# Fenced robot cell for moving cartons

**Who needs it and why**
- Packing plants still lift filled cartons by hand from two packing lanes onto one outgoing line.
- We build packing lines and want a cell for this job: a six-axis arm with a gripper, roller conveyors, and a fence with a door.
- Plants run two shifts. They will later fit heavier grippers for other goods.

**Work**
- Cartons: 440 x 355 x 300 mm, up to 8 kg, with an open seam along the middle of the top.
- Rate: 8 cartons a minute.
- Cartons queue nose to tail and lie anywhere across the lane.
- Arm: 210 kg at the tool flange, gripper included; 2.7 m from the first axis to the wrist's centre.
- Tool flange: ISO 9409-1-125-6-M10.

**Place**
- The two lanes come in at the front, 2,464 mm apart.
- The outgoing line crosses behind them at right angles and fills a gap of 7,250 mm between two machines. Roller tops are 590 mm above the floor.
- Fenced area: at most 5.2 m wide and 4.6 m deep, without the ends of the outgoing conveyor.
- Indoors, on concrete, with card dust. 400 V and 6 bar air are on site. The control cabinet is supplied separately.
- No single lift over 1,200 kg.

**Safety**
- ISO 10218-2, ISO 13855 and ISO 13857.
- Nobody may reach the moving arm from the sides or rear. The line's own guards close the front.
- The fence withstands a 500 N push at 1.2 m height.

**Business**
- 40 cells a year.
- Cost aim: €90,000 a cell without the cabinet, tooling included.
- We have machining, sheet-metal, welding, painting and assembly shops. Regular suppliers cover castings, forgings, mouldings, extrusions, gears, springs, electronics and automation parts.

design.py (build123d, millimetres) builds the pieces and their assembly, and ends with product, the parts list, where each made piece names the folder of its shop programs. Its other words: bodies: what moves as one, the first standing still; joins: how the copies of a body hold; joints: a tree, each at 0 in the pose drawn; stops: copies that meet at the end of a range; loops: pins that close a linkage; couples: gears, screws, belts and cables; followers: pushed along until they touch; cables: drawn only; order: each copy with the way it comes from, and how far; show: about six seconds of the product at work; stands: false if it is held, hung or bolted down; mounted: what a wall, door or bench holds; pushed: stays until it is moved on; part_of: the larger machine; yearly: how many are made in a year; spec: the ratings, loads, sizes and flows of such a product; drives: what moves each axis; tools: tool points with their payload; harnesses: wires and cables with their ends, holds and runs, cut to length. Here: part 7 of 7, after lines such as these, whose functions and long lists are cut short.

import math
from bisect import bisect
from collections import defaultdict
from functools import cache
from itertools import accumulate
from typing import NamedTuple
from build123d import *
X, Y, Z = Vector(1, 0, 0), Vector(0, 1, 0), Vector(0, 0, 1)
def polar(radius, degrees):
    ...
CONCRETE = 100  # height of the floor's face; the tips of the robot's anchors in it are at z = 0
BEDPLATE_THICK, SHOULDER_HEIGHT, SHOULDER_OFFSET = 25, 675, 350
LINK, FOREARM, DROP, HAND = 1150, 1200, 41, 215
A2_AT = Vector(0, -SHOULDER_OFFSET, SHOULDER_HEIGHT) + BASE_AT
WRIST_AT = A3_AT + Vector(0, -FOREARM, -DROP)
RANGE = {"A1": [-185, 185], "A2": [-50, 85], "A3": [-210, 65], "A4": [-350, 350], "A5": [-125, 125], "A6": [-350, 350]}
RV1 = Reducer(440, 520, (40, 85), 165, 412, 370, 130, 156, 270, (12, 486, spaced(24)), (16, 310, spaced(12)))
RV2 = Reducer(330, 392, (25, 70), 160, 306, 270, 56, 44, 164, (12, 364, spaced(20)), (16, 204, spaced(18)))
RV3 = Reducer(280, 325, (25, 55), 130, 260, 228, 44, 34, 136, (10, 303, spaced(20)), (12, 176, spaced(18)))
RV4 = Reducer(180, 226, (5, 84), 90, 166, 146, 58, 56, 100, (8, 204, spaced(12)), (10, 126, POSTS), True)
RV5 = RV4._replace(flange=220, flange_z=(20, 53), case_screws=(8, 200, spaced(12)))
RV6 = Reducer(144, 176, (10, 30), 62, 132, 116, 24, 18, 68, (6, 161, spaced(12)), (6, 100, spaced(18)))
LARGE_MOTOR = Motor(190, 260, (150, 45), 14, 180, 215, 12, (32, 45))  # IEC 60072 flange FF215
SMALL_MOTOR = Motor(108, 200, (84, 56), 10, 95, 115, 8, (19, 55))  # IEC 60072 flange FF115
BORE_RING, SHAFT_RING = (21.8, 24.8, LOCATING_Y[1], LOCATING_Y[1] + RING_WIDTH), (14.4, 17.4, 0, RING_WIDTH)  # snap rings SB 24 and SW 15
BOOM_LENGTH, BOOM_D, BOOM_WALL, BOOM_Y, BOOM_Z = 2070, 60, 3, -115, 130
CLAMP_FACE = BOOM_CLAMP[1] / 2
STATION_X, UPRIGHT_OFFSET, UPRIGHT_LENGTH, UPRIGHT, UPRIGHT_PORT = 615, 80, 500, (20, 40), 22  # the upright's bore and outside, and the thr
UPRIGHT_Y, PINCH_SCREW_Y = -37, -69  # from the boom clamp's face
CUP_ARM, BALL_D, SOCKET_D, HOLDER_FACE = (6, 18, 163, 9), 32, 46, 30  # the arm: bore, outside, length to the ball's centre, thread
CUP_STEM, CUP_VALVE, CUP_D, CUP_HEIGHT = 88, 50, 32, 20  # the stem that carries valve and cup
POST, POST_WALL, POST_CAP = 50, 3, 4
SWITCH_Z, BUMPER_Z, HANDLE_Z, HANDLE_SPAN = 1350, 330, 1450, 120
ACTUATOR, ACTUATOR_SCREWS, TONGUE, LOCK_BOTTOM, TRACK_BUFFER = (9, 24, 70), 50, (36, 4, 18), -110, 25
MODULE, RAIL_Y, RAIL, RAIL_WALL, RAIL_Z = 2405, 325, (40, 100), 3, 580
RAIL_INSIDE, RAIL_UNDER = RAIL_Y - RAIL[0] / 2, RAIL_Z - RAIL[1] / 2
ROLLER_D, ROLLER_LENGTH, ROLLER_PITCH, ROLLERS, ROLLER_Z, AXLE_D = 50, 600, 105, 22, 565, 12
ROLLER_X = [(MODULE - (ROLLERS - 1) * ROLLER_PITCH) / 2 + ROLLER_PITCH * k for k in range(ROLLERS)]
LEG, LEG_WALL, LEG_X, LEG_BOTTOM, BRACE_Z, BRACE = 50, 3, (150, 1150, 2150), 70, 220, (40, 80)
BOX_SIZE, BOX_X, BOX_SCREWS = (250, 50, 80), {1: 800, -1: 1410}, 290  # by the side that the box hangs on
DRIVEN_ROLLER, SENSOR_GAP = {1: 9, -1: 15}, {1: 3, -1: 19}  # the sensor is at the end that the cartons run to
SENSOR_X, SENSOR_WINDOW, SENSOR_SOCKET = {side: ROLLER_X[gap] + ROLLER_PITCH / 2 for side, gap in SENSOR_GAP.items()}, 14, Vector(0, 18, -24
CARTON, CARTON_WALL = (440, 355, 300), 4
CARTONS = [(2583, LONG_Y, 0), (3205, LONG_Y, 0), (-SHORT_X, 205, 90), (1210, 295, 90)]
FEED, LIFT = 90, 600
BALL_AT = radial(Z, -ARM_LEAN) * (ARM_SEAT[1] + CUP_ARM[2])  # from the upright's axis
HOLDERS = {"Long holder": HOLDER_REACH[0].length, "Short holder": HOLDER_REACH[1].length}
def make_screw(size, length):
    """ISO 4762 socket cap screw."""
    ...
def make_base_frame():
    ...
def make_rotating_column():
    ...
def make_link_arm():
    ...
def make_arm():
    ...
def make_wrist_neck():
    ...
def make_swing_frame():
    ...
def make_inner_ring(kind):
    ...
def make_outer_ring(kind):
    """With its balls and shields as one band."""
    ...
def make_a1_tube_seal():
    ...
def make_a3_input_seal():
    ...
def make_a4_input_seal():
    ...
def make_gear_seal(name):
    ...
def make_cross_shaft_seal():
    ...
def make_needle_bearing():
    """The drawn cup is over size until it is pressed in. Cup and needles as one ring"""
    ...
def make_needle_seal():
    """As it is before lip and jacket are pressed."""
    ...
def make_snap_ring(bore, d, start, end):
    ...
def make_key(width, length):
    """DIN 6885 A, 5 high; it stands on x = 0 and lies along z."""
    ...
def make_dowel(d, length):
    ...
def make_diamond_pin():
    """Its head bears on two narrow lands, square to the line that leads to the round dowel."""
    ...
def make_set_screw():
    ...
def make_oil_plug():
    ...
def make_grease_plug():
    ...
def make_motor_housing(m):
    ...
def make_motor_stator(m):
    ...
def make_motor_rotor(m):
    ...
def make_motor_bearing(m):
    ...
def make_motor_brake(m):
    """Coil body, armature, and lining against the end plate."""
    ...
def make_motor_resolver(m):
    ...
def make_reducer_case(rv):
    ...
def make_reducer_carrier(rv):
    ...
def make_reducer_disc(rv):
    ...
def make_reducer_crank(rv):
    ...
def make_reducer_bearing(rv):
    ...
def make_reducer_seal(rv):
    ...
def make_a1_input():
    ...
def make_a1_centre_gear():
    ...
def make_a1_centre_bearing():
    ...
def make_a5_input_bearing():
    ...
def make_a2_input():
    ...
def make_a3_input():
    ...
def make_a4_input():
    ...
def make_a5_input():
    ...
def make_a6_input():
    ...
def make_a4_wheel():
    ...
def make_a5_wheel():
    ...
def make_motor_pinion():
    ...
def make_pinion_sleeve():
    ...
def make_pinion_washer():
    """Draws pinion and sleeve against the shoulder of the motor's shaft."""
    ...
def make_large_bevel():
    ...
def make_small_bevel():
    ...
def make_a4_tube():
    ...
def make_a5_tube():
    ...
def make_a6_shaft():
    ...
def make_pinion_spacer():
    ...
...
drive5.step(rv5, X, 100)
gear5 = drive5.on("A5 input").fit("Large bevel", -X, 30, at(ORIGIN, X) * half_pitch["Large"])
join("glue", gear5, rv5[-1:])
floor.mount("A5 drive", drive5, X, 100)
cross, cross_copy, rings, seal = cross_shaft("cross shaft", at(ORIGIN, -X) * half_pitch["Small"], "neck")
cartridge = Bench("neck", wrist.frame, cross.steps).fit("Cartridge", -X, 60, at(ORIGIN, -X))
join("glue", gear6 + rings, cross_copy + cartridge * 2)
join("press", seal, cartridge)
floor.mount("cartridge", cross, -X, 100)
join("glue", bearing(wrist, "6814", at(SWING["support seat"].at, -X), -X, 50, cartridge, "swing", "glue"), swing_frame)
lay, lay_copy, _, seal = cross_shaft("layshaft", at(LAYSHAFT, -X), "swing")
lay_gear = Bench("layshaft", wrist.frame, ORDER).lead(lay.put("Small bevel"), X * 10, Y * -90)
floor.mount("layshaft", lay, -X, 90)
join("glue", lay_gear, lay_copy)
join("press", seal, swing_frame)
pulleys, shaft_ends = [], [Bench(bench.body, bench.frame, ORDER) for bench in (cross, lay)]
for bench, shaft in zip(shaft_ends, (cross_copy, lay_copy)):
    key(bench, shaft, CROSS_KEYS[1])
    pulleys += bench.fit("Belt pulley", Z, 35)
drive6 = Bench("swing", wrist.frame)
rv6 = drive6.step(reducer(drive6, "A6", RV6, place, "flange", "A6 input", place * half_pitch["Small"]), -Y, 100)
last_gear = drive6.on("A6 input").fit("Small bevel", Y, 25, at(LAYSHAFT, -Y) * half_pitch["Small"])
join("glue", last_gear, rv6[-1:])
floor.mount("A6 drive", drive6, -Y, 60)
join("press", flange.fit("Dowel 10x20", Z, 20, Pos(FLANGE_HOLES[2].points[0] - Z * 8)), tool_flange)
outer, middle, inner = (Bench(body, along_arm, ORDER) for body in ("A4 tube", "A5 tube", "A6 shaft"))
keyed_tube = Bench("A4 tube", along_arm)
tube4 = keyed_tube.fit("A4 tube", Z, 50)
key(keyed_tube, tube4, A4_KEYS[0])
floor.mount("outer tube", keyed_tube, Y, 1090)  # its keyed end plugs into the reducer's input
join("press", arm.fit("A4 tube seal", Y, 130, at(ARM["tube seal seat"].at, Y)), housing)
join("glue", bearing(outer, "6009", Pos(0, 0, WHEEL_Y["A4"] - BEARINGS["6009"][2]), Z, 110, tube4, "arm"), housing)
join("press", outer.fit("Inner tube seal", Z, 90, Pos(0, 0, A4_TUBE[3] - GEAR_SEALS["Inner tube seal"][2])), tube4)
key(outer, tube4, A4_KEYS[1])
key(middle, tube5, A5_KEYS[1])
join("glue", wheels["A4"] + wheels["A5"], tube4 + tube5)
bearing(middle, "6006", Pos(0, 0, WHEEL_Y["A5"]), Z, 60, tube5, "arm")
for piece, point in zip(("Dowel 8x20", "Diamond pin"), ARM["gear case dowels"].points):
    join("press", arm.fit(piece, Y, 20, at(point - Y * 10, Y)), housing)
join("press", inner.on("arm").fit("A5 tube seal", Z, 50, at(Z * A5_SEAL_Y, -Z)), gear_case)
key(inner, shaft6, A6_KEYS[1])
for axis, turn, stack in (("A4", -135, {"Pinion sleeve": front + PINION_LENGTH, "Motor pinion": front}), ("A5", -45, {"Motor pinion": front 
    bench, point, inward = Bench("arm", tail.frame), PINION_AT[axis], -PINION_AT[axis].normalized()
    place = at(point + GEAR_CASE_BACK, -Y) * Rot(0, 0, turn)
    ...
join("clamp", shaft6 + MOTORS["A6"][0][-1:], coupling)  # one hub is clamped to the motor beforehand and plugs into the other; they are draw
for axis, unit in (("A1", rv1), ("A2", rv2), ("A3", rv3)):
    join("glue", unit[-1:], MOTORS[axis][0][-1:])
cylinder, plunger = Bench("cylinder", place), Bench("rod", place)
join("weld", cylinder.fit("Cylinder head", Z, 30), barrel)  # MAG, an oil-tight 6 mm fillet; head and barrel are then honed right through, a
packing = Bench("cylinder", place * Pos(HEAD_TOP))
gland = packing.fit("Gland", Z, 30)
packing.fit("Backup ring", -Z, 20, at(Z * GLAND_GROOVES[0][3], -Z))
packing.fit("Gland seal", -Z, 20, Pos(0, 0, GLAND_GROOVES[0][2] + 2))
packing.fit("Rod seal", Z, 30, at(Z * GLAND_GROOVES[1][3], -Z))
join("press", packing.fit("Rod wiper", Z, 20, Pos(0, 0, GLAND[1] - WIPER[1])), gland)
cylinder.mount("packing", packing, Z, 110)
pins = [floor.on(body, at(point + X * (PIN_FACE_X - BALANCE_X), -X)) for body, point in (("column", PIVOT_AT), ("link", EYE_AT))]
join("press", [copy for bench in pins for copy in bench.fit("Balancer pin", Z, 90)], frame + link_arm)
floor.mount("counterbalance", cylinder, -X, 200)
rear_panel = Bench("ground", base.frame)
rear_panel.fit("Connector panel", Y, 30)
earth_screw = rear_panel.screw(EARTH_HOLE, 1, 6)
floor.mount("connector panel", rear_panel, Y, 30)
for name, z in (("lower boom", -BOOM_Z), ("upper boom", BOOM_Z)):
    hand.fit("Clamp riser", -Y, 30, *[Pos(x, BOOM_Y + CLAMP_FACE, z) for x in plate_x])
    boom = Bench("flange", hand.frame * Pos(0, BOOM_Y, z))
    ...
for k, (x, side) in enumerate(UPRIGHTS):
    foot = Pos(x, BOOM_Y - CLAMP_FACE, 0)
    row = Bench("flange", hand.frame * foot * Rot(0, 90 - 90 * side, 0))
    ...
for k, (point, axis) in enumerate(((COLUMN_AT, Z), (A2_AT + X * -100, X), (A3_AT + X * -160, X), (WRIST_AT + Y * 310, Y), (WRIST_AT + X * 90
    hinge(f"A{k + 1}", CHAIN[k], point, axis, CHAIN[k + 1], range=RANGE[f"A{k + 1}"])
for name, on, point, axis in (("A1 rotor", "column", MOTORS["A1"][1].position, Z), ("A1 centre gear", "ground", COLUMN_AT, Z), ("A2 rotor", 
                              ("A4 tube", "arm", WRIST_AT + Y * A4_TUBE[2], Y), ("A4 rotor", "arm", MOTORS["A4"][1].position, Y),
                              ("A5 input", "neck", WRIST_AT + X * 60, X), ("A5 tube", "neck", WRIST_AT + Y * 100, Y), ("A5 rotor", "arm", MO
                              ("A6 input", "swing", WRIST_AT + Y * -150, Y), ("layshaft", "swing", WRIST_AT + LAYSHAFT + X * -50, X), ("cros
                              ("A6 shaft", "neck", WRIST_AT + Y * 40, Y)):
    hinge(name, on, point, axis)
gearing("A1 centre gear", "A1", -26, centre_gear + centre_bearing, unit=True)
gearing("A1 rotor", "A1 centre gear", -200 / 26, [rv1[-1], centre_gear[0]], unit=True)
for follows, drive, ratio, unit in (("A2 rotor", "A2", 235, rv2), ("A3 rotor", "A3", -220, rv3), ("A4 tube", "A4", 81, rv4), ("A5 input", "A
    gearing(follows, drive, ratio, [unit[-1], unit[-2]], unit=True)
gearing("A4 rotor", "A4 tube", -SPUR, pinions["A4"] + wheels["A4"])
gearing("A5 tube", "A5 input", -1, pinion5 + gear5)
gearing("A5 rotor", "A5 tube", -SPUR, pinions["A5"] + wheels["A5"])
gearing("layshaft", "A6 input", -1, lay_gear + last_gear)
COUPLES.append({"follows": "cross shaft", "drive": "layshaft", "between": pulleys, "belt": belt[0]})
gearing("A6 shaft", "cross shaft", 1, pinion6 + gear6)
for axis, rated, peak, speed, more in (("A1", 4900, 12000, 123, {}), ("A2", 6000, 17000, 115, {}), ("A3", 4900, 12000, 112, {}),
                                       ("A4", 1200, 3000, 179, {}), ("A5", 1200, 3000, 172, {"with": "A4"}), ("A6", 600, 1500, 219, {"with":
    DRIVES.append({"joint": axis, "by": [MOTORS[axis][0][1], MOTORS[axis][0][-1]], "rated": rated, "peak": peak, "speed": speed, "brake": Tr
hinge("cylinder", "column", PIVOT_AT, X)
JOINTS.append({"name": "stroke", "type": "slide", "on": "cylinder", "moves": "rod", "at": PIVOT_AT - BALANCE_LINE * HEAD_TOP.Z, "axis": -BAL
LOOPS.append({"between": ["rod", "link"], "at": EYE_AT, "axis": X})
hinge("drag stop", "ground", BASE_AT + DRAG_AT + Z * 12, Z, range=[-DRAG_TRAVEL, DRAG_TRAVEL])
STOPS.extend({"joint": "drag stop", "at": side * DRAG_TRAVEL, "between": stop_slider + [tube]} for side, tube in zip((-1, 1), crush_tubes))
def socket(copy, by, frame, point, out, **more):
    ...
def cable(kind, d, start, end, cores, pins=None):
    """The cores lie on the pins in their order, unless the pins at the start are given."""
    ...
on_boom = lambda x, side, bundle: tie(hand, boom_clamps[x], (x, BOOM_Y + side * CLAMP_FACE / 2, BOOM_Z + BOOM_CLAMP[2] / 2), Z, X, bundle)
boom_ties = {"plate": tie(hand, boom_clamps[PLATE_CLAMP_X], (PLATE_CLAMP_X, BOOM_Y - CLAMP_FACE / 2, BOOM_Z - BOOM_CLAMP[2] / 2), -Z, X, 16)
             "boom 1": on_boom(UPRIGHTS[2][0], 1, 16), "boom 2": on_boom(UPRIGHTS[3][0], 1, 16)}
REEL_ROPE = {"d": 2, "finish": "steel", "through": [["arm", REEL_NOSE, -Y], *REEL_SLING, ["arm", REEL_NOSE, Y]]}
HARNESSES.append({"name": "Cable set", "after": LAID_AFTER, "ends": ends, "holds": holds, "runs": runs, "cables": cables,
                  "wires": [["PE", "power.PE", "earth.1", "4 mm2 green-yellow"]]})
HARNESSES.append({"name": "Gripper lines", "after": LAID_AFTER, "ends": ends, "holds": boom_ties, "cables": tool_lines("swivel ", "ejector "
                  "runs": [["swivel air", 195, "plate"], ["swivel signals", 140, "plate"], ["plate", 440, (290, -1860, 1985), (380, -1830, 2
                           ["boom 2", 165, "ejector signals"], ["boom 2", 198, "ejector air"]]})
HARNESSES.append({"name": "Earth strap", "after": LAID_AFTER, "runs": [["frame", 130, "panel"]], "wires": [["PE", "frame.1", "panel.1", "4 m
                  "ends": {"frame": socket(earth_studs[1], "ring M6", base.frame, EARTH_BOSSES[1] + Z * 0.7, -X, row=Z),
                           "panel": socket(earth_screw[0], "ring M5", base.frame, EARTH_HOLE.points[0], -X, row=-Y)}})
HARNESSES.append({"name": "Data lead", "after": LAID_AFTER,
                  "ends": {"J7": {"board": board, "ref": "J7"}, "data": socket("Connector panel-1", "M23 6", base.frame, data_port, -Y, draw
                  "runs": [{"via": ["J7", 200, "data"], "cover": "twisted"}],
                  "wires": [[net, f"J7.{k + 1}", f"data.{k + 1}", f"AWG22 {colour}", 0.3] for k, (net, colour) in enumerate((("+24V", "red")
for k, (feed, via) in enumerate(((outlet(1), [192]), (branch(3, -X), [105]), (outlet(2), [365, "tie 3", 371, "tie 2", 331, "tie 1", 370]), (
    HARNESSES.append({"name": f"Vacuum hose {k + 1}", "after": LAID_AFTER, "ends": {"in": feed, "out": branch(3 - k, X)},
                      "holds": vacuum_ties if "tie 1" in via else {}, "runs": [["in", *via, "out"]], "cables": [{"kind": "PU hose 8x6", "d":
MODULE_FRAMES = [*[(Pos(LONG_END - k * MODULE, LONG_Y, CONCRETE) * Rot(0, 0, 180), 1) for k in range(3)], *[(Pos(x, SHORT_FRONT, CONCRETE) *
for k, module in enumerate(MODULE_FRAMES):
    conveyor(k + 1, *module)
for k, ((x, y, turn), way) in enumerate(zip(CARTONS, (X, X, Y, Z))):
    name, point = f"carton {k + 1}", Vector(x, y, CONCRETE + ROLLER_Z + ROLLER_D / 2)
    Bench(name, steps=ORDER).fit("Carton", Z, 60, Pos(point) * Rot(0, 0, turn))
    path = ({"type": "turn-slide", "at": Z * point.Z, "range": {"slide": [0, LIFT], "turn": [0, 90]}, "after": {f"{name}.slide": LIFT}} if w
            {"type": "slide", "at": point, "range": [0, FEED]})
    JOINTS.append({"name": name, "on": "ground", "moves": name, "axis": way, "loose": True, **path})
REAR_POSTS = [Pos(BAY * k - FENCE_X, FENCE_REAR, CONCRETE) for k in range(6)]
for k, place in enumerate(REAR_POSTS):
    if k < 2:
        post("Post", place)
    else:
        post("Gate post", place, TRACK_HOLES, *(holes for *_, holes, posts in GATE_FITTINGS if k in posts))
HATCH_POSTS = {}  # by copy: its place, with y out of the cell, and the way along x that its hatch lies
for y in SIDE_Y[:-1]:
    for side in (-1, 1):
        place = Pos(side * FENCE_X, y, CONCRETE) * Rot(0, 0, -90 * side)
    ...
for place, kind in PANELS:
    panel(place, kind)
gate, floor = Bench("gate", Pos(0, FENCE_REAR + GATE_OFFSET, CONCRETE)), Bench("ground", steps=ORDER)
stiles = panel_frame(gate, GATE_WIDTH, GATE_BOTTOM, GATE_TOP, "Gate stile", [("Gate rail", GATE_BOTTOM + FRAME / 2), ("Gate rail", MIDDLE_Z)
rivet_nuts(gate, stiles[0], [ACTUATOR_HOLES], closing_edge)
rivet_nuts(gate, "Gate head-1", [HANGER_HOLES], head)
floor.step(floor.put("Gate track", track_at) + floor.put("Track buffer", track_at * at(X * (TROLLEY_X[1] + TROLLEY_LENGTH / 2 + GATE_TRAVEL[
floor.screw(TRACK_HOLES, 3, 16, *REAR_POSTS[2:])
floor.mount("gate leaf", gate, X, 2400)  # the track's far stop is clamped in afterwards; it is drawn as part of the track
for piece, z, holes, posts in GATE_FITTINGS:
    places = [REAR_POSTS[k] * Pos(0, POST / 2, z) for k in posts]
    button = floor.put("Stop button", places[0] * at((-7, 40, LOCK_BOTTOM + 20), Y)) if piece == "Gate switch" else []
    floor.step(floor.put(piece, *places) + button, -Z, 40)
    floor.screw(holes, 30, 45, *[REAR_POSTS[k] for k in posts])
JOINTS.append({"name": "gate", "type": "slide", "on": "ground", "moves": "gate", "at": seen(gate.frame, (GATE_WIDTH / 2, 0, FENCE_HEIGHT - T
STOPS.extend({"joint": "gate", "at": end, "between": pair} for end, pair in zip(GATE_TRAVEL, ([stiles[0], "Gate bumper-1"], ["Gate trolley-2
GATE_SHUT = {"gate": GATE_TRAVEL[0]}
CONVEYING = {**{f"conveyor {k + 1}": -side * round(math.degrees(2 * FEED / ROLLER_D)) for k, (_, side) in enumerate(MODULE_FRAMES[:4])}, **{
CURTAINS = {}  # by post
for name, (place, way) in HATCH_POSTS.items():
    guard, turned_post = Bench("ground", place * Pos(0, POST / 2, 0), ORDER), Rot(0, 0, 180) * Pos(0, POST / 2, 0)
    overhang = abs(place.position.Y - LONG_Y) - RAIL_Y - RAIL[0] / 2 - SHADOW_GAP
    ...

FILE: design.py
# ---- Wiring of the cell
# 24 V, 5 x 3 A, and CAN: cabinet > each zone controller > its motor roller and its carton sensor
# 24 V, 0.3 A: safety relay > gate lock. Its two channels enable automatic running only while it is locked; it is unlocked only at standstill
# 24 V, 3 x 0.3 A: safety relay > three more such locks, supplied loose for the doors in the line's front guards. Automatic running needs all four locked
# 24 V test pulses: the cabinet's two emergency stop inputs > the two contacts of the stop buttons on all four locks, each channel in series, and back. They cut robot and conveyors in every mode, with the gate open or shut
# 24 V, 0.5 A: safety relay > each light curtain's sender and receiver. Each receiver's two OSSDs go to inputs of their own, and stop robot and conveyors as the gate's channels do; only the reset at the gate restarts them
for k, (frame, side) in enumerate(MODULE_FRAMES):
    box, leg_x, toward = f"Zone controller-{k + 1}", LEG_X[1] - side * LEG / 2, X * side
    port = lambda way, z, by: socket(box, by, frame, Vector(BOX_X[side], side * RAIL_Y, RAIL_UNDER + z) + way * (BOX_SIZE[0] / 2 + 10), way)
    outside = lambda copy, by, x, reach: socket(copy, by, frame, (x, side * (RAIL_INSIDE + RAIL[0] + reach), ROLLER_Z), Y * side)
    on_rail = {f"tie {n + 1}": tie(Bench("ground", frame, ORDER), f"Right rail-{k + 1}", (x, -RAIL_INSIDE - RAIL[0], ROLLER_Z - 15), -Y, X, 4)
               for n, x in enumerate((1820, 2020) * (side < 0))}
    for name, start, end, holds, via, kind, d, cores in (
            ("Roller lead", port(X, -35, "M8 4"), outside(f"Roller motor-{k + 1}", "lead", ROLLER_X[DRIVEN_ROLLER[side]], 10), {}, [155 - 5 * side], "4x0.5 cable", 5,
             [("+24V", "brown", 2.5), ("SPEED", "white", 0.01), ("0V", "blue", 2.5), ("FAULT", "black", 0.01)]),
            ("Sensor lead", port(-toward, -62 if on_rail else -35, "M8 3"), socket(f"Carton sensor-{k + 1}", "M8 3", PLACES["Carton sensor"][k], SENSOR_SOCKET, -Z), on_rail,
             [275, "tie 1", 202, "tie 2", 150] if on_rail else [210], "3x0.25 cable", 4, [("+24V", "brown", 0.03), ("0V", "blue", 0.03), ("CARTON", "black", 0.01)]),
            ("Zone feed", port(toward, -62, "M12 4"), {"by": "open", "at": seen(frame, (leg_x - 10 * side, side * RAIL_Y, 165)), "out": Z},
             {"leg": tie(Bench("ground", frame, ORDER), f"Leg-{6 * k + 3 + (side < 0)}", (leg_x, side * RAIL_Y, 320), -toward, Z, 6.5, Y * (100 * side))}, [210 + 28 * side, "leg", 155], "4x0.75 screened cable", 6.5,
             [("+24V", "brown", 3), ("CAN H", "white", 0.05), ("0V", "blue", 3), ("CAN L", "black", 0.05)])):
        HARNESSES.append({"name": f"{name} {k + 1}", "ends": {"box": start, "far": end}, "holds": holds, "runs": [["box", *via, "far"]], "cables": [cable(kind, d, "box", "far", cores)]})
on_post = {f"tie {k + 1}": tie(Bench("ground", REAR_POSTS[2], ORDER), "Gate post-1", (-7, POST / 2, z), Y, Z, 6.8) for k, z in enumerate((1040, 720, 400))}
HARNESSES.append({"name": "Gate lead", "ends": {"switch": socket("Gate switch-1", "M12 12", REAR_POSTS[2], (0, POST / 2 + 20, SWITCH_Z + LOCK_BOTTOM - 12), -Z), "far": {"by": "open", "at": on_post["tie 3"]["at"] - Z * 80, "out": Z}},
                  "holds": on_post, "runs": [["switch", 150, "tie 1", 322, "tie 2", 322, "tie 3", 80, "far"]],
                  "cables": [cable("10x0.25 cable", 6.8, "switch", "far", [
                      ("+24V", "brown", 0.1), ("OSSD 1", "white", 0.02), ("0V", "blue", 0.3), ("OSSD 2", "black", 0.02), ("UNLOCK", "grey", 0.25), ("RESET", "pink", 0.02),
                      ("STOP 1 OUT", "red", 0.02), ("STOP 1 IN", "yellow", 0.02), ("STOP 2 OUT", "violet", 0.02), ("STOP 2 IN", "green", 0.02)])]})
for k, (name, (place, way)) in enumerate(HATCH_POSTS.items()):
    kind, d, pins, cores = ("3x0.25 cable", 4, (1, 3, 5), [("+24V", "brown", 0.08), ("0V", "blue", 0.08), ("FE", "black", 0)]) if way > 0 else (
        "5x0.34 cable", 5.6, None, [("+24V", "brown", 0.17), ("OSSD 1", "white", 0.02), ("0V", "blue", 0.17), ("OSSD 2", "black", 0.02), ("CONVEYING", "grey", 0.01)])
    hold, inward = tie(Bench("ground", place, ORDER), name, (-way * POST / 2, 0, 40), X * -way, -Y, d), aimed(place, -Y)
    HARNESSES.append({"name": f"Curtain lead {k + 1}", "holds": {"post": hold}, "runs": [["curtain", 76, "post", 80, "far"]], "cables": [cable(kind, d, "curtain", "far", cores, pins)],
                      "ends": {"curtain": socket(CURTAINS[name], "M12 5", place, Y * (POST / 2) + curtain_socket(way), -Z), "far": {"by": "open", "at": hold["at"] + inward * 80, "out": -inward}}})


# The end stop sets the carton lengthwise and square; the arm shifts its pick sideways by what the lane's sensor measures. The cups have 7 mm to spare that way.
# Station 1, beside the ejectors, picks from the right lane and station 2 from the left. The idle one stays vented, so it lifts off the cartons that queue under it.
CUP_REACH = -BOOM_Y + CLAMP_FACE - UPRIGHT_Y - BALL_AT.Y + HOLDER_FACE + CUP_STEM + CUP_VALVE + CUP_HEIGHT
PICK_HEIGHT = ROLLER_Z + ROLLER_D / 2 + CARTON[2]
ROBOT_KG, GRIPPER_KG, BEDPLATES_KG, CELL_KG = 1071, 55, 50, 1200


def pose(*angles):
    return {axis: round(angle, 2) for axis, angle in zip(RANGE, angles)}


def over(x, y, z, heading):
    """The axes that hold the cups, facing down, at that point, with the booms at that angle to x."""
    out, up, forearm = math.hypot(x, y) - SHOULDER_OFFSET, CONCRETE + z + CUP_REACH + HAND - A2_AT.Z, math.hypot(FOREARM, DROP)
    span, swing = math.hypot(out, up), math.degrees(math.atan2(x, -y))
    lean = 90 - math.degrees(math.atan2(up, out) + math.acos((LINK ** 2 + span ** 2 - forearm ** 2) / (2 * LINK * span)))
    elbow = polar(LINK, 90 - lean)
    dip = math.degrees(math.atan2(elbow[1] - up, out - elbow[0]) - math.atan2(DROP, FOREARM))
    return pose(swing, lean, dip - lean, 0, 90 - dip, heading - swing)


def carry(lift, turn, held=True):
    """One station over the fourth carton, that much higher and further round axis 1."""
    x, y, heading = CARTONS[3]
    flange = Vector(x, y - STATION_X).rotate(Axis.Z, turn)
    return {**over(flange.X, flange.Y, PICK_HEIGHT + lift, heading + turn), **({"carton 4.slide": lift, "carton 4.turn": turn} if held else {})}


if __name__ == "__main__":
    assembly = Compound(children=[
        PLACES["Rotating column"][0] * make_rotating_column(),  # Rotating column-1
        PLACES["A1 tube seal"][0] * make_a1_tube_seal(),  # A1 tube seal-1
        PLACES["A1 reducer case"][0] * make_reducer_case(RV1),  # A1 reducer case-1
        PLACES["A1 reducer carrier"][0] * make_reducer_carrier(RV1),  # A1 reducer carrier-1
        *[at * make_reducer_bearing(RV1) for at in PLACES["A1 reducer bearing"]],  # A1 reducer bearing
        PLACES["A1 reducer seal"][0] * make_reducer_seal(RV1),  # A1 reducer seal-1
        *[at * make_reducer_disc(RV1) for at in PLACES["A1 reducer disc"]],  # A1 reducer disc
        *[at * make_reducer_crank(RV1) for at in PLACES["A1 reducer crank"]],  # A1 reducer crank
        PLACES["A1 input"][0] * make_a1_input(),  # A1 input-1
        PLACES["A1 centre gear"][0] * make_a1_centre_gear(),  # A1 centre gear-1
        PLACES["A1 centre bearing"][0] * make_a1_centre_bearing(),  # A1 centre bearing-1
        PLACES["Base frame"][0] * make_base_frame(),  # Base frame-1
        PLACES["Cable tube"][0] * make_cable_tube(),  # Cable tube-1
        PLACES["Stop dog"][0] * make_stop_dog(),  # Stop dog-1
        PLACES["Stop track"][0] * make_stop_track(),  # Stop track-1
        PLACES["Stop slider"][0] * make_stop_slider(),  # Stop slider-1
        PLACES["Stop cover"][0] * make_stop_cover(),  # Stop cover-1
        *[at * make_crush_tube() for at in PLACES["Crush tube"]],  # Crush tube
        *[at * make_bedplate() for at in PLACES["Bedplate"]],  # Bedplate
        *[at * make_resin_anchor() for at in PLACES["Resin anchor"]],  # Resin anchor
        *[at * make_base_bolt() for at in PLACES["Base bolt"]],  # Base bolt
        *[at * make_motor_housing(LARGE_MOTOR) for at in PLACES["Large motor housing"]],  # Large motor housing
        *[at * make_motor_stator(LARGE_MOTOR) for at in PLACES["Large motor stator"]],  # Large motor stator
        *[at * make_motor_bearing(LARGE_MOTOR) for at in PLACES["Large motor bearing"]],  # Large motor bearing
        *[at * make_motor_brake(LARGE_MOTOR) for at in PLACES["Large motor brake"]],  # Large motor brake
        *[at * make_motor_resolver(LARGE_MOTOR) for at in PLACES["Large motor resolver"]],  # Large motor resolver
        *[at * make_motor_rotor(LARGE_MOTOR) for at in PLACES["Large motor rotor"]],  # Large motor rotor
        *[at * make_oil_plug() for at in PLACES["Oil plug"]],  # Oil plug
        *[at * make_grease_plug() for at in PLACES["Grease plug"]],  # Grease plug
        PLACES["A2 reducer case"][0] * make_reducer_case(RV2),  # A2 reducer case-1
        PLACES["A2 reducer carrier"][0] * make_reducer_carrier(RV2),  # A2 reducer carrier-1
        *[at * make_reducer_bearing(RV2) for at in PLACES["A2 reducer bearing"]],  # A2 reducer bearing
        PLACES["A2 reducer seal"][0] * make_reducer_seal(RV2),  # A2 reducer seal-1
        *[at * make_reducer_disc(RV2) for at in PLACES["A2 reducer disc"]],  # A2 reducer disc
        *[at * make_reducer_crank(RV2) for at in PLACES["A2 reducer crank"]],  # A2 reducer crank
        PLACES["A2 input"][0] * make_a2_input(),  # A2 input-1
        *[at * make_buffer() for at in PLACES["Buffer"]],  # Buffer
        PLACES["Link arm"][0] * make_link_arm(),  # Link arm-1
        PLACES["Shoulder cover"][0] * make_shoulder_cover(),  # Shoulder cover-1
        PLACES["Arm"][0] * make_arm(),  # Arm-1
        PLACES["A3 reducer case"][0] * make_reducer_case(RV3),  # A3 reducer case-1
        PLACES["A3 reducer carrier"][0] * make_reducer_carrier(RV3),  # A3 reducer carrier-1
        *[at * make_reducer_bearing(RV3) for at in PLACES["A3 reducer bearing"]],  # A3 reducer bearing
        PLACES["A3 reducer seal"][0] * make_reducer_seal(RV3),  # A3 reducer seal-1
        *[at * make_reducer_disc(RV3) for at in PLACES["A3 reducer disc"]],  # A3 reducer disc
        *[at * make_reducer_crank(RV3) for at in PLACES["A3 reducer crank"]],  # A3 reducer crank
        PLACES["A3 input"][0] * make_a3_input(),  # A3 input-1
        PLACES["A3 input seal"][0] * make_a3_input_seal(),  # A3 input seal-1
        PLACES["Elbow cover"][0] * make_elbow_cover(),  # Elbow cover-1
        PLACES["A6 shaft"][0] * make_a6_shaft(),  # A6 shaft-1
        *[at * make_inner_ring("6702") for at in PLACES["Bearing 6702 inner ring"]],  # Bearing 6702 inner ring
        *[at * make_outer_ring("6702") for at in PLACES["Bearing 6702 outer ring"]],  # Bearing 6702 outer ring
        PLACES["A5 tube"][0] * make_a5_tube(),  # A5 tube-1
        *[at * make_inner_ring("6802") for at in PLACES["Bearing 6802 inner ring"]],  # Bearing 6802 inner ring
        *[at * make_outer_ring("6802") for at in PLACES["Bearing 6802 outer ring"]],  # Bearing 6802 outer ring
        *[at * make_snap_ring(*SHAFT_RING) for at in PLACES["Shaft ring"]],  # Shaft ring
        PLACES["Needle seal"][0] * make_needle_seal(),  # Needle seal-1
        *[at * make_needle_bearing() for at in PLACES["Needle bearing"]],  # Needle bearing
        PLACES["Bore ring"][0] * make_snap_ring(*BORE_RING),  # Bore ring-1
        *[at * make_inner_ring("6006") for at in PLACES["Bearing 6006 inner ring"]],  # Bearing 6006 inner ring
        *[at * make_outer_ring("6006") for at in PLACES["Bearing 6006 outer ring"]],  # Bearing 6006 outer ring
        PLACES["Bearing spacer"][0] * make_bearing_spacer(),  # Bearing spacer-1
        PLACES["Pinion spacer"][0] * make_pinion_spacer(),  # Pinion spacer-1
        PLACES["Key 8x12"][0] * make_key(8, 12),  # Key 8x12-1
        *[at * make_key(5, 12) for at in PLACES["Key 5x12"]],  # Key 5x12
        PLACES["Wrist neck"][0] * make_wrist_neck(),  # Wrist neck-1
        *[at * make_large_bevel() for at in PLACES["Large bevel"]],  # Large bevel
        *[at * make_small_bevel() for at in PLACES["Small bevel"]],  # Small bevel
        PLACES["Bearing cap"][0] * make_bearing_cap(),  # Bearing cap-1
        PLACES["A4 reducer case"][0] * make_reducer_case(RV4),  # A4 reducer case-1
        PLACES["A4 reducer carrier"][0] * make_reducer_carrier(RV4),  # A4 reducer carrier-1
        *[at * make_reducer_bearing(RV4) for at in PLACES["A4 reducer bearing"]],  # A4 reducer bearing
        PLACES["A4 reducer seal"][0] * make_reducer_seal(RV4),  # A4 reducer seal-1
        *[at * make_reducer_disc(RV4) for at in PLACES["A4 reducer disc"]],  # A4 reducer disc
        *[at * make_reducer_crank(RV4) for at in PLACES["A4 reducer crank"]],  # A4 reducer crank
        PLACES["A4 input"][0] * make_a4_input(),  # A4 input-1
        PLACES["Wrist housing"][0] * make_wrist_housing(),  # Wrist housing-1
        PLACES["A4 input seal"][0] * make_a4_input_seal(),  # A4 input seal-1
        PLACES["Wrist collar"][0] * make_wrist_collar(),  # Wrist collar-1
        *[at * make_set_screw() for at in PLACES["Set screw"]],  # Set screw
        PLACES["Swing frame"][0] * make_swing_frame(),  # Swing frame-1
        PLACES["A5 reducer case"][0] * make_reducer_case(RV5),  # A5 reducer case-1
        PLACES["A5 reducer carrier"][0] * make_reducer_carrier(RV5),  # A5 reducer carrier-1
        *[at * make_reducer_bearing(RV5) for at in PLACES["A5 reducer bearing"]],  # A5 reducer bearing
        PLACES["A5 reducer seal"][0] * make_reducer_seal(RV5),  # A5 reducer seal-1
        *[at * make_reducer_disc(RV5) for at in PLACES["A5 reducer disc"]],  # A5 reducer disc
        *[at * make_reducer_crank(RV5) for at in PLACES["A5 reducer crank"]],  # A5 reducer crank
        PLACES["A5 input"][0] * make_a5_input(),  # A5 input-1
        PLACES["A5 input bearing"][0] * make_a5_input_bearing(),  # A5 input bearing-1
        PLACES["Wrist dome"][0] * make_wrist_dome(),  # Wrist dome-1
        *[at * make_cross_shaft() for at in PLACES["Cross shaft"]],  # Cross shaft
        *[at * make_inner_ring("6002") for at in PLACES["Bearing 6002 inner ring"]],  # Bearing 6002 inner ring
        *[at * make_outer_ring("6002") for at in PLACES["Bearing 6002 outer ring"]],  # Bearing 6002 outer ring
        *[at * make_bevel_spacer() for at in PLACES["Bevel spacer"]],  # Bevel spacer
        *[at * make_cross_shaft_seal() for at in PLACES["Cross shaft seal"]],  # Cross shaft seal
        *[at * make_seal_spacer() for at in PLACES["Seal spacer"]],  # Seal spacer
        PLACES["Cartridge"][0] * make_cartridge(),  # Cartridge-1
        PLACES["Bearing 6814 inner ring"][0] * make_inner_ring("6814"),  # Bearing 6814 inner ring-1
        PLACES["Bearing 6814 outer ring"][0] * make_outer_ring("6814"),  # Bearing 6814 outer ring-1
        PLACES["Bearing keeper"][0] * make_bearing_keeper(),  # Bearing keeper-1
        *[at * make_belt_pulley() for at in PLACES["Belt pulley"]],  # Belt pulley
        PLACES["Toothed belt"][0] * make_toothed_belt(),  # Toothed belt-1
        *[at * make_pulley_flange() for at in PLACES["Pulley flange"]],  # Pulley flange
        *[at * make_button_screw(4, 8) for at in PLACES["Button screw"]],  # Button screw
        PLACES["Cheek cover"][0] * make_cheek_cover(),  # Cheek cover-1
        PLACES["A6 reducer case"][0] * make_reducer_case(RV6),  # A6 reducer case-1
        PLACES["A6 reducer carrier"][0] * make_reducer_carrier(RV6),  # A6 reducer carrier-1
        *[at * make_reducer_bearing(RV6) for at in PLACES["A6 reducer bearing"]],  # A6 reducer bearing
        PLACES["A6 reducer seal"][0] * make_reducer_seal(RV6),  # A6 reducer seal-1
        *[at * make_reducer_disc(RV6) for at in PLACES["A6 reducer disc"]],  # A6 reducer disc
        *[at * make_reducer_crank(RV6) for at in PLACES["A6 reducer crank"]],  # A6 reducer crank
        PLACES["A6 input"][0] * make_a6_input(),  # A6 input-1
        PLACES["Tool flange"][0] * make_tool_flange(),  # Tool flange-1
        PLACES["Dowel 10x20"][0] * make_dowel(10, 20),  # Dowel 10x20-1
        PLACES["A4 tube"][0] * make_a4_tube(),  # A4 tube-1
        PLACES["Key 8x28"][0] * make_key(8, 28),  # Key 8x28-1
        PLACES["Bearing 6009 inner ring"][0] * make_inner_ring("6009"),  # Bearing 6009 inner ring-1
        PLACES["Bearing 6009 outer ring"][0] * make_outer_ring("6009"),  # Bearing 6009 outer ring-1
        *[at * make_key(8, 14) for at in PLACES["Key 8x14"]],  # Key 8x14
        PLACES["A4 wheel"][0] * make_a4_wheel(),  # A4 wheel-1
        PLACES["A5 wheel"][0] * make_a5_wheel(),  # A5 wheel-1
        PLACES["Key 5x18"][0] * make_key(5, 18),  # Key 5x18-1
        PLACES["Shaft coupling"][0] * make_shaft_coupling(),  # Shaft coupling-1
        PLACES["Dowel 8x20"][0] * make_dowel(8, 20),  # Dowel 8x20-1
        PLACES["Diamond pin"][0] * make_diamond_pin(),  # Diamond pin-1
        PLACES["Gear case"][0] * make_gear_case(),  # Gear case-1
        PLACES["A4 tube seal"][0] * make_gear_seal("A4 tube seal"),  # A4 tube seal-1
        PLACES["Inner tube seal"][0] * make_gear_seal("Inner tube seal"),  # Inner tube seal-1
        PLACES["A5 tube seal"][0] * make_gear_seal("A5 tube seal"),  # A5 tube seal-1
        *[at * make_motor_housing(SMALL_MOTOR) for at in PLACES["Small motor housing"]],  # Small motor housing
        *[at * make_motor_stator(SMALL_MOTOR) for at in PLACES["Small motor stator"]],  # Small motor stator
        *[at * make_motor_bearing(SMALL_MOTOR) for at in PLACES["Small motor bearing"]],  # Small motor bearing
        *[at * make_motor_brake(SMALL_MOTOR) for at in PLACES["Small motor brake"]],  # Small motor brake
        *[at * make_motor_resolver(SMALL_MOTOR) for at in PLACES["Small motor resolver"]],  # Small motor resolver
        *[at * make_motor_rotor(SMALL_MOTOR) for at in PLACES["Small motor rotor"]],  # Small motor rotor
        *[at * make_motor_pinion() for at in PLACES["Motor pinion"]],  # Motor pinion
        *[at * make_pinion_sleeve() for at in PLACES["Pinion sleeve"]],  # Pinion sleeve
        *[at * make_pinion_washer() for at in PLACES["Pinion washer"]],  # Pinion washer
        *[at * make_button_screw(6, 16) for at in PLACES["Pinion screw"]],  # Pinion screw
        PLACES["Motor lantern"][0] * make_motor_lantern(),  # Motor lantern-1
        PLACES["Cylinder barrel"][0] * make_cylinder_barrel(),  # Cylinder barrel-1
        PLACES["Cylinder cap"][0] * make_cylinder_cap(),  # Cylinder cap-1
        PLACES["Cylinder head"][0] * make_cylinder_head(),  # Cylinder head-1
        PLACES["Piston rod"][0] * make_piston_rod(),  # Piston rod-1
        PLACES["Piston"][0] * make_piston(),  # Piston-1
        PLACES["Stud seal"][0] * make_stud_seal(),  # Stud seal-1
        PLACES["Piston seal"][0] * make_piston_seal(),  # Piston seal-1
        PLACES["Gland seal"][0] * make_gland_seal(),  # Gland seal-1
        PLACES["Backup ring"][0] * make_backup_ring(),  # Backup ring-1
        PLACES["Rod wiper"][0] * make_rod_wiper(),  # Rod wiper-1
        PLACES["Gland"][0] * make_gland(),  # Gland-1
        PLACES["Rod seal"][0] * make_rod_seal(),  # Rod seal-1
        *[at * make_rod_end() for at in PLACES["Rod end"]],  # Rod end
        *[at * make_accumulator() for at in PLACES["Accumulator"]],  # Accumulator
        PLACES["Pressure gauge"][0] * make_pressure_gauge(),  # Pressure gauge-1
        *[at * make_filling_valve() for at in PLACES["Filling valve"]],  # Filling valve
        PLACES["Burst plug"][0] * make_burst_plug(),  # Burst plug-1
        *[at * make_balancer_pin() for at in PLACES["Balancer pin"]],  # Balancer pin
        *[at * make_pin_washer() for at in PLACES["Pin washer"]],  # Pin washer
        PLACES["Connector panel"][0] * make_connector_panel(),  # Connector panel-1
        PLACES["Power socket"][0] * make_power_socket(),  # Power socket-1
        PLACES["Data socket"][0] * make_data_socket(),  # Data socket-1
        PLACES["Signal socket"][0] * make_signal_socket(),  # Signal socket-1
        PLACES["Air bulkhead"][0] * make_air_bulkhead(),  # Air bulkhead-1
        PLACES["Bulkhead grommet"][0] * make_bulkhead_grommet(),  # Bulkhead grommet-1
        *[at * make_earth_washer() for at in PLACES["Earth washer"]],  # Earth washer
        PLACES["Gripper plate"][0] * make_gripper_plate(),  # Gripper plate-1
        *[at * make_clamp_riser() for at in PLACES["Clamp riser"]],  # Clamp riser
        *[at * make_boom_tube() for at in PLACES["Boom tube"]],  # Boom tube
        *[at * make_boom_clamp() for at in PLACES["Boom clamp"]],  # Boom clamp
        *[at * make_boom_cap() for at in PLACES["Boom cap"]],  # Boom cap
        *[at * make_cup_upright() for at in PLACES["Cup upright"]],  # Cup upright
        *[at * make_upright_clamp() for at in PLACES["Upright clamp"]],  # Upright clamp
        *[at * make_upright_plug() for at in PLACES["Upright plug"]],  # Upright plug
        *[at * make_cup_arm() for at in PLACES["Cup arm"]],  # Cup arm
        *[at * make_cup_holder(HOLDERS["Long holder"]) for at in PLACES["Long holder"]],  # Long holder
        *[at * make_cup_holder(HOLDERS["Short holder"]) for at in PLACES["Short holder"]],  # Short holder
        *[at * make_cup_stem() for at in PLACES["Cup stem"]],  # Cup stem
        *[at * make_cup_valve() for at in PLACES["Cup valve"]],  # Cup valve
        *[at * make_suction_cup() for at in PLACES["Suction cup"]],  # Suction cup
        *[at * make_hose_elbow() for at in PLACES["Hose elbow"]],  # Hose elbow
        *[at * make_station_filter() for at in PLACES["Station filter"]],  # Station filter
        PLACES["End bar"][0] * make_end_bar(),  # End bar-1
        PLACES["Vacuum unit"][0] * make_vacuum_unit(),  # Vacuum unit-1
        *[at * make_trunk_clamp() for at in PLACES["Trunk clamp"]],  # Trunk clamp
        *[at * make_trunk_guide() for at in PLACES["Trunk guide"]],  # Trunk guide
        *[at * make_hose_clamp() for at in PLACES["Hose clamp"]],  # Hose clamp
        PLACES["Hose outrigger"][0] * make_hose_outrigger(),  # Hose outrigger-1
        PLACES["Hose tray"][0] * make_hose_tray(),  # Hose tray-1
        PLACES["Hood stay"][0] * make_hood_stay(),  # Hood stay-1
        *[at * make_dress_clamp() for at in PLACES["Dress clamp"]],  # Dress clamp
        *[at * make_jam_nut() for at in PLACES["Jam nut"]],  # Jam nut
        *[at * make_cable_clamp() for at in PLACES["Cable clamp"]],  # Cable clamp
        PLACES["Hose guide"][0] * make_hose_guide(),  # Hose guide-1
        PLACES["Hose dropper"][0] * make_hose_dropper(),  # Hose dropper-1
        PLACES["Hose reel"][0] * make_hose_reel(),  # Hose reel-1
        PLACES["Swivel stay"][0] * make_swivel_stay(),  # Swivel stay-1
        PLACES["Coil clamp"][0] * make_coil_clamp(),  # Coil clamp-1
        PLACES["Swivel stator"][0] * make_swivel_stator(),  # Swivel stator-1
        PLACES["Swivel rotor"][0] * make_swivel_rotor(),  # Swivel rotor-1
        PLACES["Hose bracket"][0] * make_hose_bracket(),  # Hose bracket-1

        *[at * make_standoff() for at in PLACES["Standoff"]],  # Standoff
        PLACES["Resolver board"][0] * make_resolver_board(),  # Resolver board-1
        *[at * make_tie_mount() for at in PLACES["Tie mount"]],  # Tie mount
        PLACES["Junction lid"][0] * make_junction_lid(),  # Junction lid-1
        PLACES["Hose hood"][0] * make_hose_hood(),  # Hose hood-1
        *[at * make_left_rail() for at in PLACES["Left rail"]],  # Left rail
        *[at * make_rivet_nut(5) for at in PLACES["Rivet nut M5"]],  # Rivet nut M5
        *[at * make_rivet_nut(6) for at in PLACES["Rivet nut M6"]],  # Rivet nut M6
        *[at * make_rivet_nut(4) for at in PLACES["Rivet nut M4"]],  # Rivet nut M4
        *[at * make_carton_sensor() for at in PLACES["Carton sensor"]],  # Carton sensor
        *[at * make_roller() for at in PLACES["Roller"]],  # Roller
        *[at * make_roller_axle() for at in PLACES["Roller axle"]],  # Roller axle
        *[at * make_motor_roller() for at in PLACES["Motor roller"]],  # Motor roller
        *[at * make_roller_motor() for at in PLACES["Roller motor"]],  # Roller motor
        *[at * make_round_belt() for at in PLACES["Round belt"]],  # Round belt
        *[at * make_tie_bar() for at in PLACES["Tie bar"]],  # Tie bar
        *[at * make_carton_stop() for at in PLACES["Carton stop"]],  # Carton stop
        *[at * make_right_rail() for at in PLACES["Right rail"]],  # Right rail
        *[at * make_axle_sleeve() for at in PLACES["Axle sleeve"]],  # Axle sleeve
        *[at * make_axle_nut() for at in PLACES["Axle nut"]],  # Axle nut
        *[at * make_side_guide() for at in PLACES["Side guide"]],  # Side guide
        *[at * make_leg_brace() for at in PLACES["Leg brace"]],  # Leg brace
        *[at * make_leg() for at in PLACES["Leg"]],  # Leg
        *[at * make_leg_head() for at in PLACES["Leg head"]],  # Leg head
        *[at * make_leg_sole() for at in PLACES["Leg sole"]],  # Leg sole
        *[at * make_levelling_foot() for at in PLACES["Levelling foot"]],  # Levelling foot
        *[at * make_zone_controller() for at in PLACES["Zone controller"]],  # Zone controller
        *[at * make_rail_cap() for at in PLACES["Rail cap"]],  # Rail cap
        *[at * make_floor_stay() for at in PLACES["Floor stay"]],  # Floor stay
        *[at * make_floor_anchor() for at in PLACES["Floor anchor"]],  # Floor anchor
        *[at * make_carton() for at in PLACES["Carton"]],  # Carton
        *[at * make_post_foot() for at in PLACES["Post foot"]],  # Post foot
        *[at * make_post_gusset() for at in PLACES["Post gusset"]],  # Post gusset
        *[at * make_post() for at in PLACES["Post"]],  # Post
        *[at * make_post_cap() for at in PLACES["Post cap"]],  # Post cap
        *[at * make_gate_post() for at in PLACES["Gate post"]],  # Gate post
        *[at * make_stile() for at in PLACES["Stile"]],  # Stile
        *[at * make_panel_rail() for at in PLACES["Panel rail"]],  # Panel rail
        *[at * make_middle_rail() for at in PLACES["Middle rail"]],  # Middle rail
        *[at * make_mesh() for at in PLACES["Mesh"]],  # Mesh
        *[at * make_stile_cap() for at in PLACES["Stile cap"]],  # Stile cap
        *[at * make_hatch_stile() for at in PLACES["Hatch stile"]],  # Hatch stile
        *[at * make_hatch_mesh() for at in PLACES["Hatch mesh"]],  # Hatch mesh
        *[at * make_narrow_rail() for at in PLACES["Narrow rail"]],  # Narrow rail
        *[at * make_narrow_middle_rail() for at in PLACES["Narrow middle rail"]],  # Narrow middle rail
        *[at * make_narrow_mesh() for at in PLACES["Narrow mesh"]],  # Narrow mesh
        *[at * make_gate_stile() for at in PLACES["Gate stile"]],  # Gate stile
        *[at * make_gate_rail() for at in PLACES["Gate rail"]],  # Gate rail
        PLACES["Gate head"][0] * make_gate_head(),  # Gate head-1
        PLACES["Gate mesh"][0] * make_gate_mesh(),  # Gate mesh-1
        PLACES["Switch actuator"][0] * make_switch_actuator(),  # Switch actuator-1
        PLACES["Gate handle"][0] * make_gate_handle(),  # Gate handle-1
        *[at * make_gate_trolley() for at in PLACES["Gate trolley"]],  # Gate trolley
        PLACES["Gate track"][0] * make_gate_track(),  # Gate track-1
        PLACES["Gate switch"][0] * make_gate_switch(),  # Gate switch-1
        PLACES["Stop button"][0] * make_stop_button(),  # Stop button-1
        PLACES["Track buffer"][0] * make_track_buffer(),  # Track buffer-1
        PLACES["Gate bumper"][0] * make_gate_bumper(),  # Gate bumper-1
        PLACES["Gate shoe"][0] * make_gate_shoe(),  # Gate shoe-1
        *[at * make_shadow_plate() for at in PLACES["Shadow plate"]],  # Shadow plate
        *[at * make_light_curtain(1) for at in PLACES["Light curtain sender"]],  # Light curtain sender
        *[at * make_light_curtain(-1) for at in PLACES["Light curtain receiver"]],  # Light curtain receiver
        *[at * make_screw(12, 65) for at in PLACES["Screw M12x65"]],  # Screw M12x65
        *[at * make_screw(12, 90) for at in PLACES["Screw M12x90"]],  # Screw M12x90
        *[at * make_screw(16, 55) for at in PLACES["Screw M16x55"]],  # Screw M16x55
        *[at * make_screw(12, 30) for at in PLACES["Screw M12x30"]],  # Screw M12x30
        *[at * make_screw(6, 16) for at in PLACES["Screw M6x16"]],  # Screw M6x16
        *[at * make_screw(10, 50) for at in PLACES["Screw M10x50"]],  # Screw M10x50
        *[at * make_screw(12, 50) for at in PLACES["Screw M12x50"]],  # Screw M12x50
        *[at * make_screw(5, 10) for at in PLACES["Screw M5x10"]],  # Screw M5x10
        *[at * make_screw(10, 80) for at in PLACES["Screw M10x80"]],  # Screw M10x80
        *[at * make_screw(10, 40) for at in PLACES["Screw M10x40"]],  # Screw M10x40
        *[at * make_screw(8, 90) for at in PLACES["Screw M8x90"]],  # Screw M8x90
        *[at * make_screw(8, 40) for at in PLACES["Screw M8x40"]],  # Screw M8x40
        *[at * make_screw(5, 30) for at in PLACES["Screw M5x30"]],  # Screw M5x30
        *[at * make_screw(4, 20) for at in PLACES["Screw M4x20"]],  # Screw M4x20
        *[at * make_screw(4, 8) for at in PLACES["Screw M4x8"]],  # Screw M4x8
        *[at * make_screw(5, 20) for at in PLACES["Screw M5x20"]],  # Screw M5x20
        *[at * make_screw(5, 12) for at in PLACES["Screw M5x12"]],  # Screw M5x12
        *[at * make_screw(6, 35) for at in PLACES["Screw M6x35"]],  # Screw M6x35
        *[at * make_screw(6, 20) for at in PLACES["Screw M6x20"]],  # Screw M6x20
        *[at * make_screw(8, 70) for at in PLACES["Screw M8x70"]],  # Screw M8x70
        *[at * make_screw(8, 25) for at in PLACES["Screw M8x25"]],  # Screw M8x25
        *[at * make_screw(8, 120) for at in PLACES["Screw M8x120"]],  # Screw M8x120
        *[at * make_screw(8, 30) for at in PLACES["Screw M8x30"]],  # Screw M8x30
        *[at * make_screw(16, 25) for at in PLACES["Screw M16x25"]],  # Screw M16x25
        PLACES["Screw M5x6"][0] * make_screw(5, 6),  # Screw M5x6-1
        *[at * make_screw(10, 30) for at in PLACES["Screw M10x30"]],  # Screw M10x30
        *[at * make_screw(6, 30) for at in PLACES["Screw M6x30"]],  # Screw M6x30
        *[at * make_screw(8, 150) for at in PLACES["Screw M8x150"]],  # Screw M8x150
        *[at * make_screw(8, 45) for at in PLACES["Screw M8x45"]],  # Screw M8x45
        *[at * make_screw(8, 95) for at in PLACES["Screw M8x95"]],  # Screw M8x95
        *[at * make_screw(6, 40) for at in PLACES["Screw M6x40"]],  # Screw M6x40
        *[at * make_screw(8, 20) for at in PLACES["Screw M8x20"]],  # Screw M8x20
        *[at * make_screw(3, 6) for at in PLACES["Screw M3x6"]],  # Screw M3x6
        *[at * make_screw(4, 16) for at in PLACES["Screw M4x16"]],  # Screw M4x16
        *[at * make_screw(5, 16) for at in PLACES["Screw M5x16"]],  # Screw M5x16
        *[at * make_screw(6, 10) for at in PLACES["Screw M6x10"]],  # Screw M6x10
        *[at * make_screw(6, 12) for at in PLACES["Screw M6x12"]],  # Screw M6x12
        *[at * make_screw(6, 45) for at in PLACES["Screw M6x45"]],  # Screw M6x45
    ])

product = {
    "name": "Carton-handling robot cell",
    "yearly": 40,
    "pieces": PIECES,
    "bodies": BODIES,
    "joins": JOINS,
    "joints": JOINTS,
    "stops": STOPS,
    "loops": LOOPS,
    "couples": COUPLES,
    "followers": [{"joint": "drag stop", "between": stop_slider + stop_dog, "pushed": True}],
    "drives": DRIVES,
    "tools": [{"on": "Tool flange-1", "at": WRIST_AT - Y * HAND, "payload_kg": 210 - GRIPPER_KG}],  # the rated 210 kg include the gripper
    "harnesses": HARNESSES,
    "cables": [REEL_ROPE],
    "order": ORDER,
    "stands": False,
    "mounted": MOUNTED + IN_FLOOR,
    "part_of": "packing line, anchored to the concrete floor",
    "spec": {"grams": 1000 * (ROBOT_KG + GRIPPER_KG + BEDPLATES_KG + CELL_KG), "loads": [{"in": "Cylinder barrel-1", "bar": 185}]},
    "show": [{"move": GATE_SHUT, "seconds": 0.5},
             {"move": {**carry(LIFT, 0, held=False), **CONVEYING}, "seconds": 1.1},
             {"move": carry(0, 0), "seconds": 0.6},
             {"move": carry(LIFT, 0), "seconds": 0.6},
             {"move": carry(LIFT, 90), "seconds": 1.4},
             {"move": carry(0, 90), "seconds": 0.6},
             {"move": carry(LIFT, 90, held=False), "seconds": 0.6},
             {"move": carry(LIFT, -100, held=False), "seconds": 1.7},
             {"move": pose(-25, 0, -15, 90, 30, -120), "seconds": 0.8}],
}
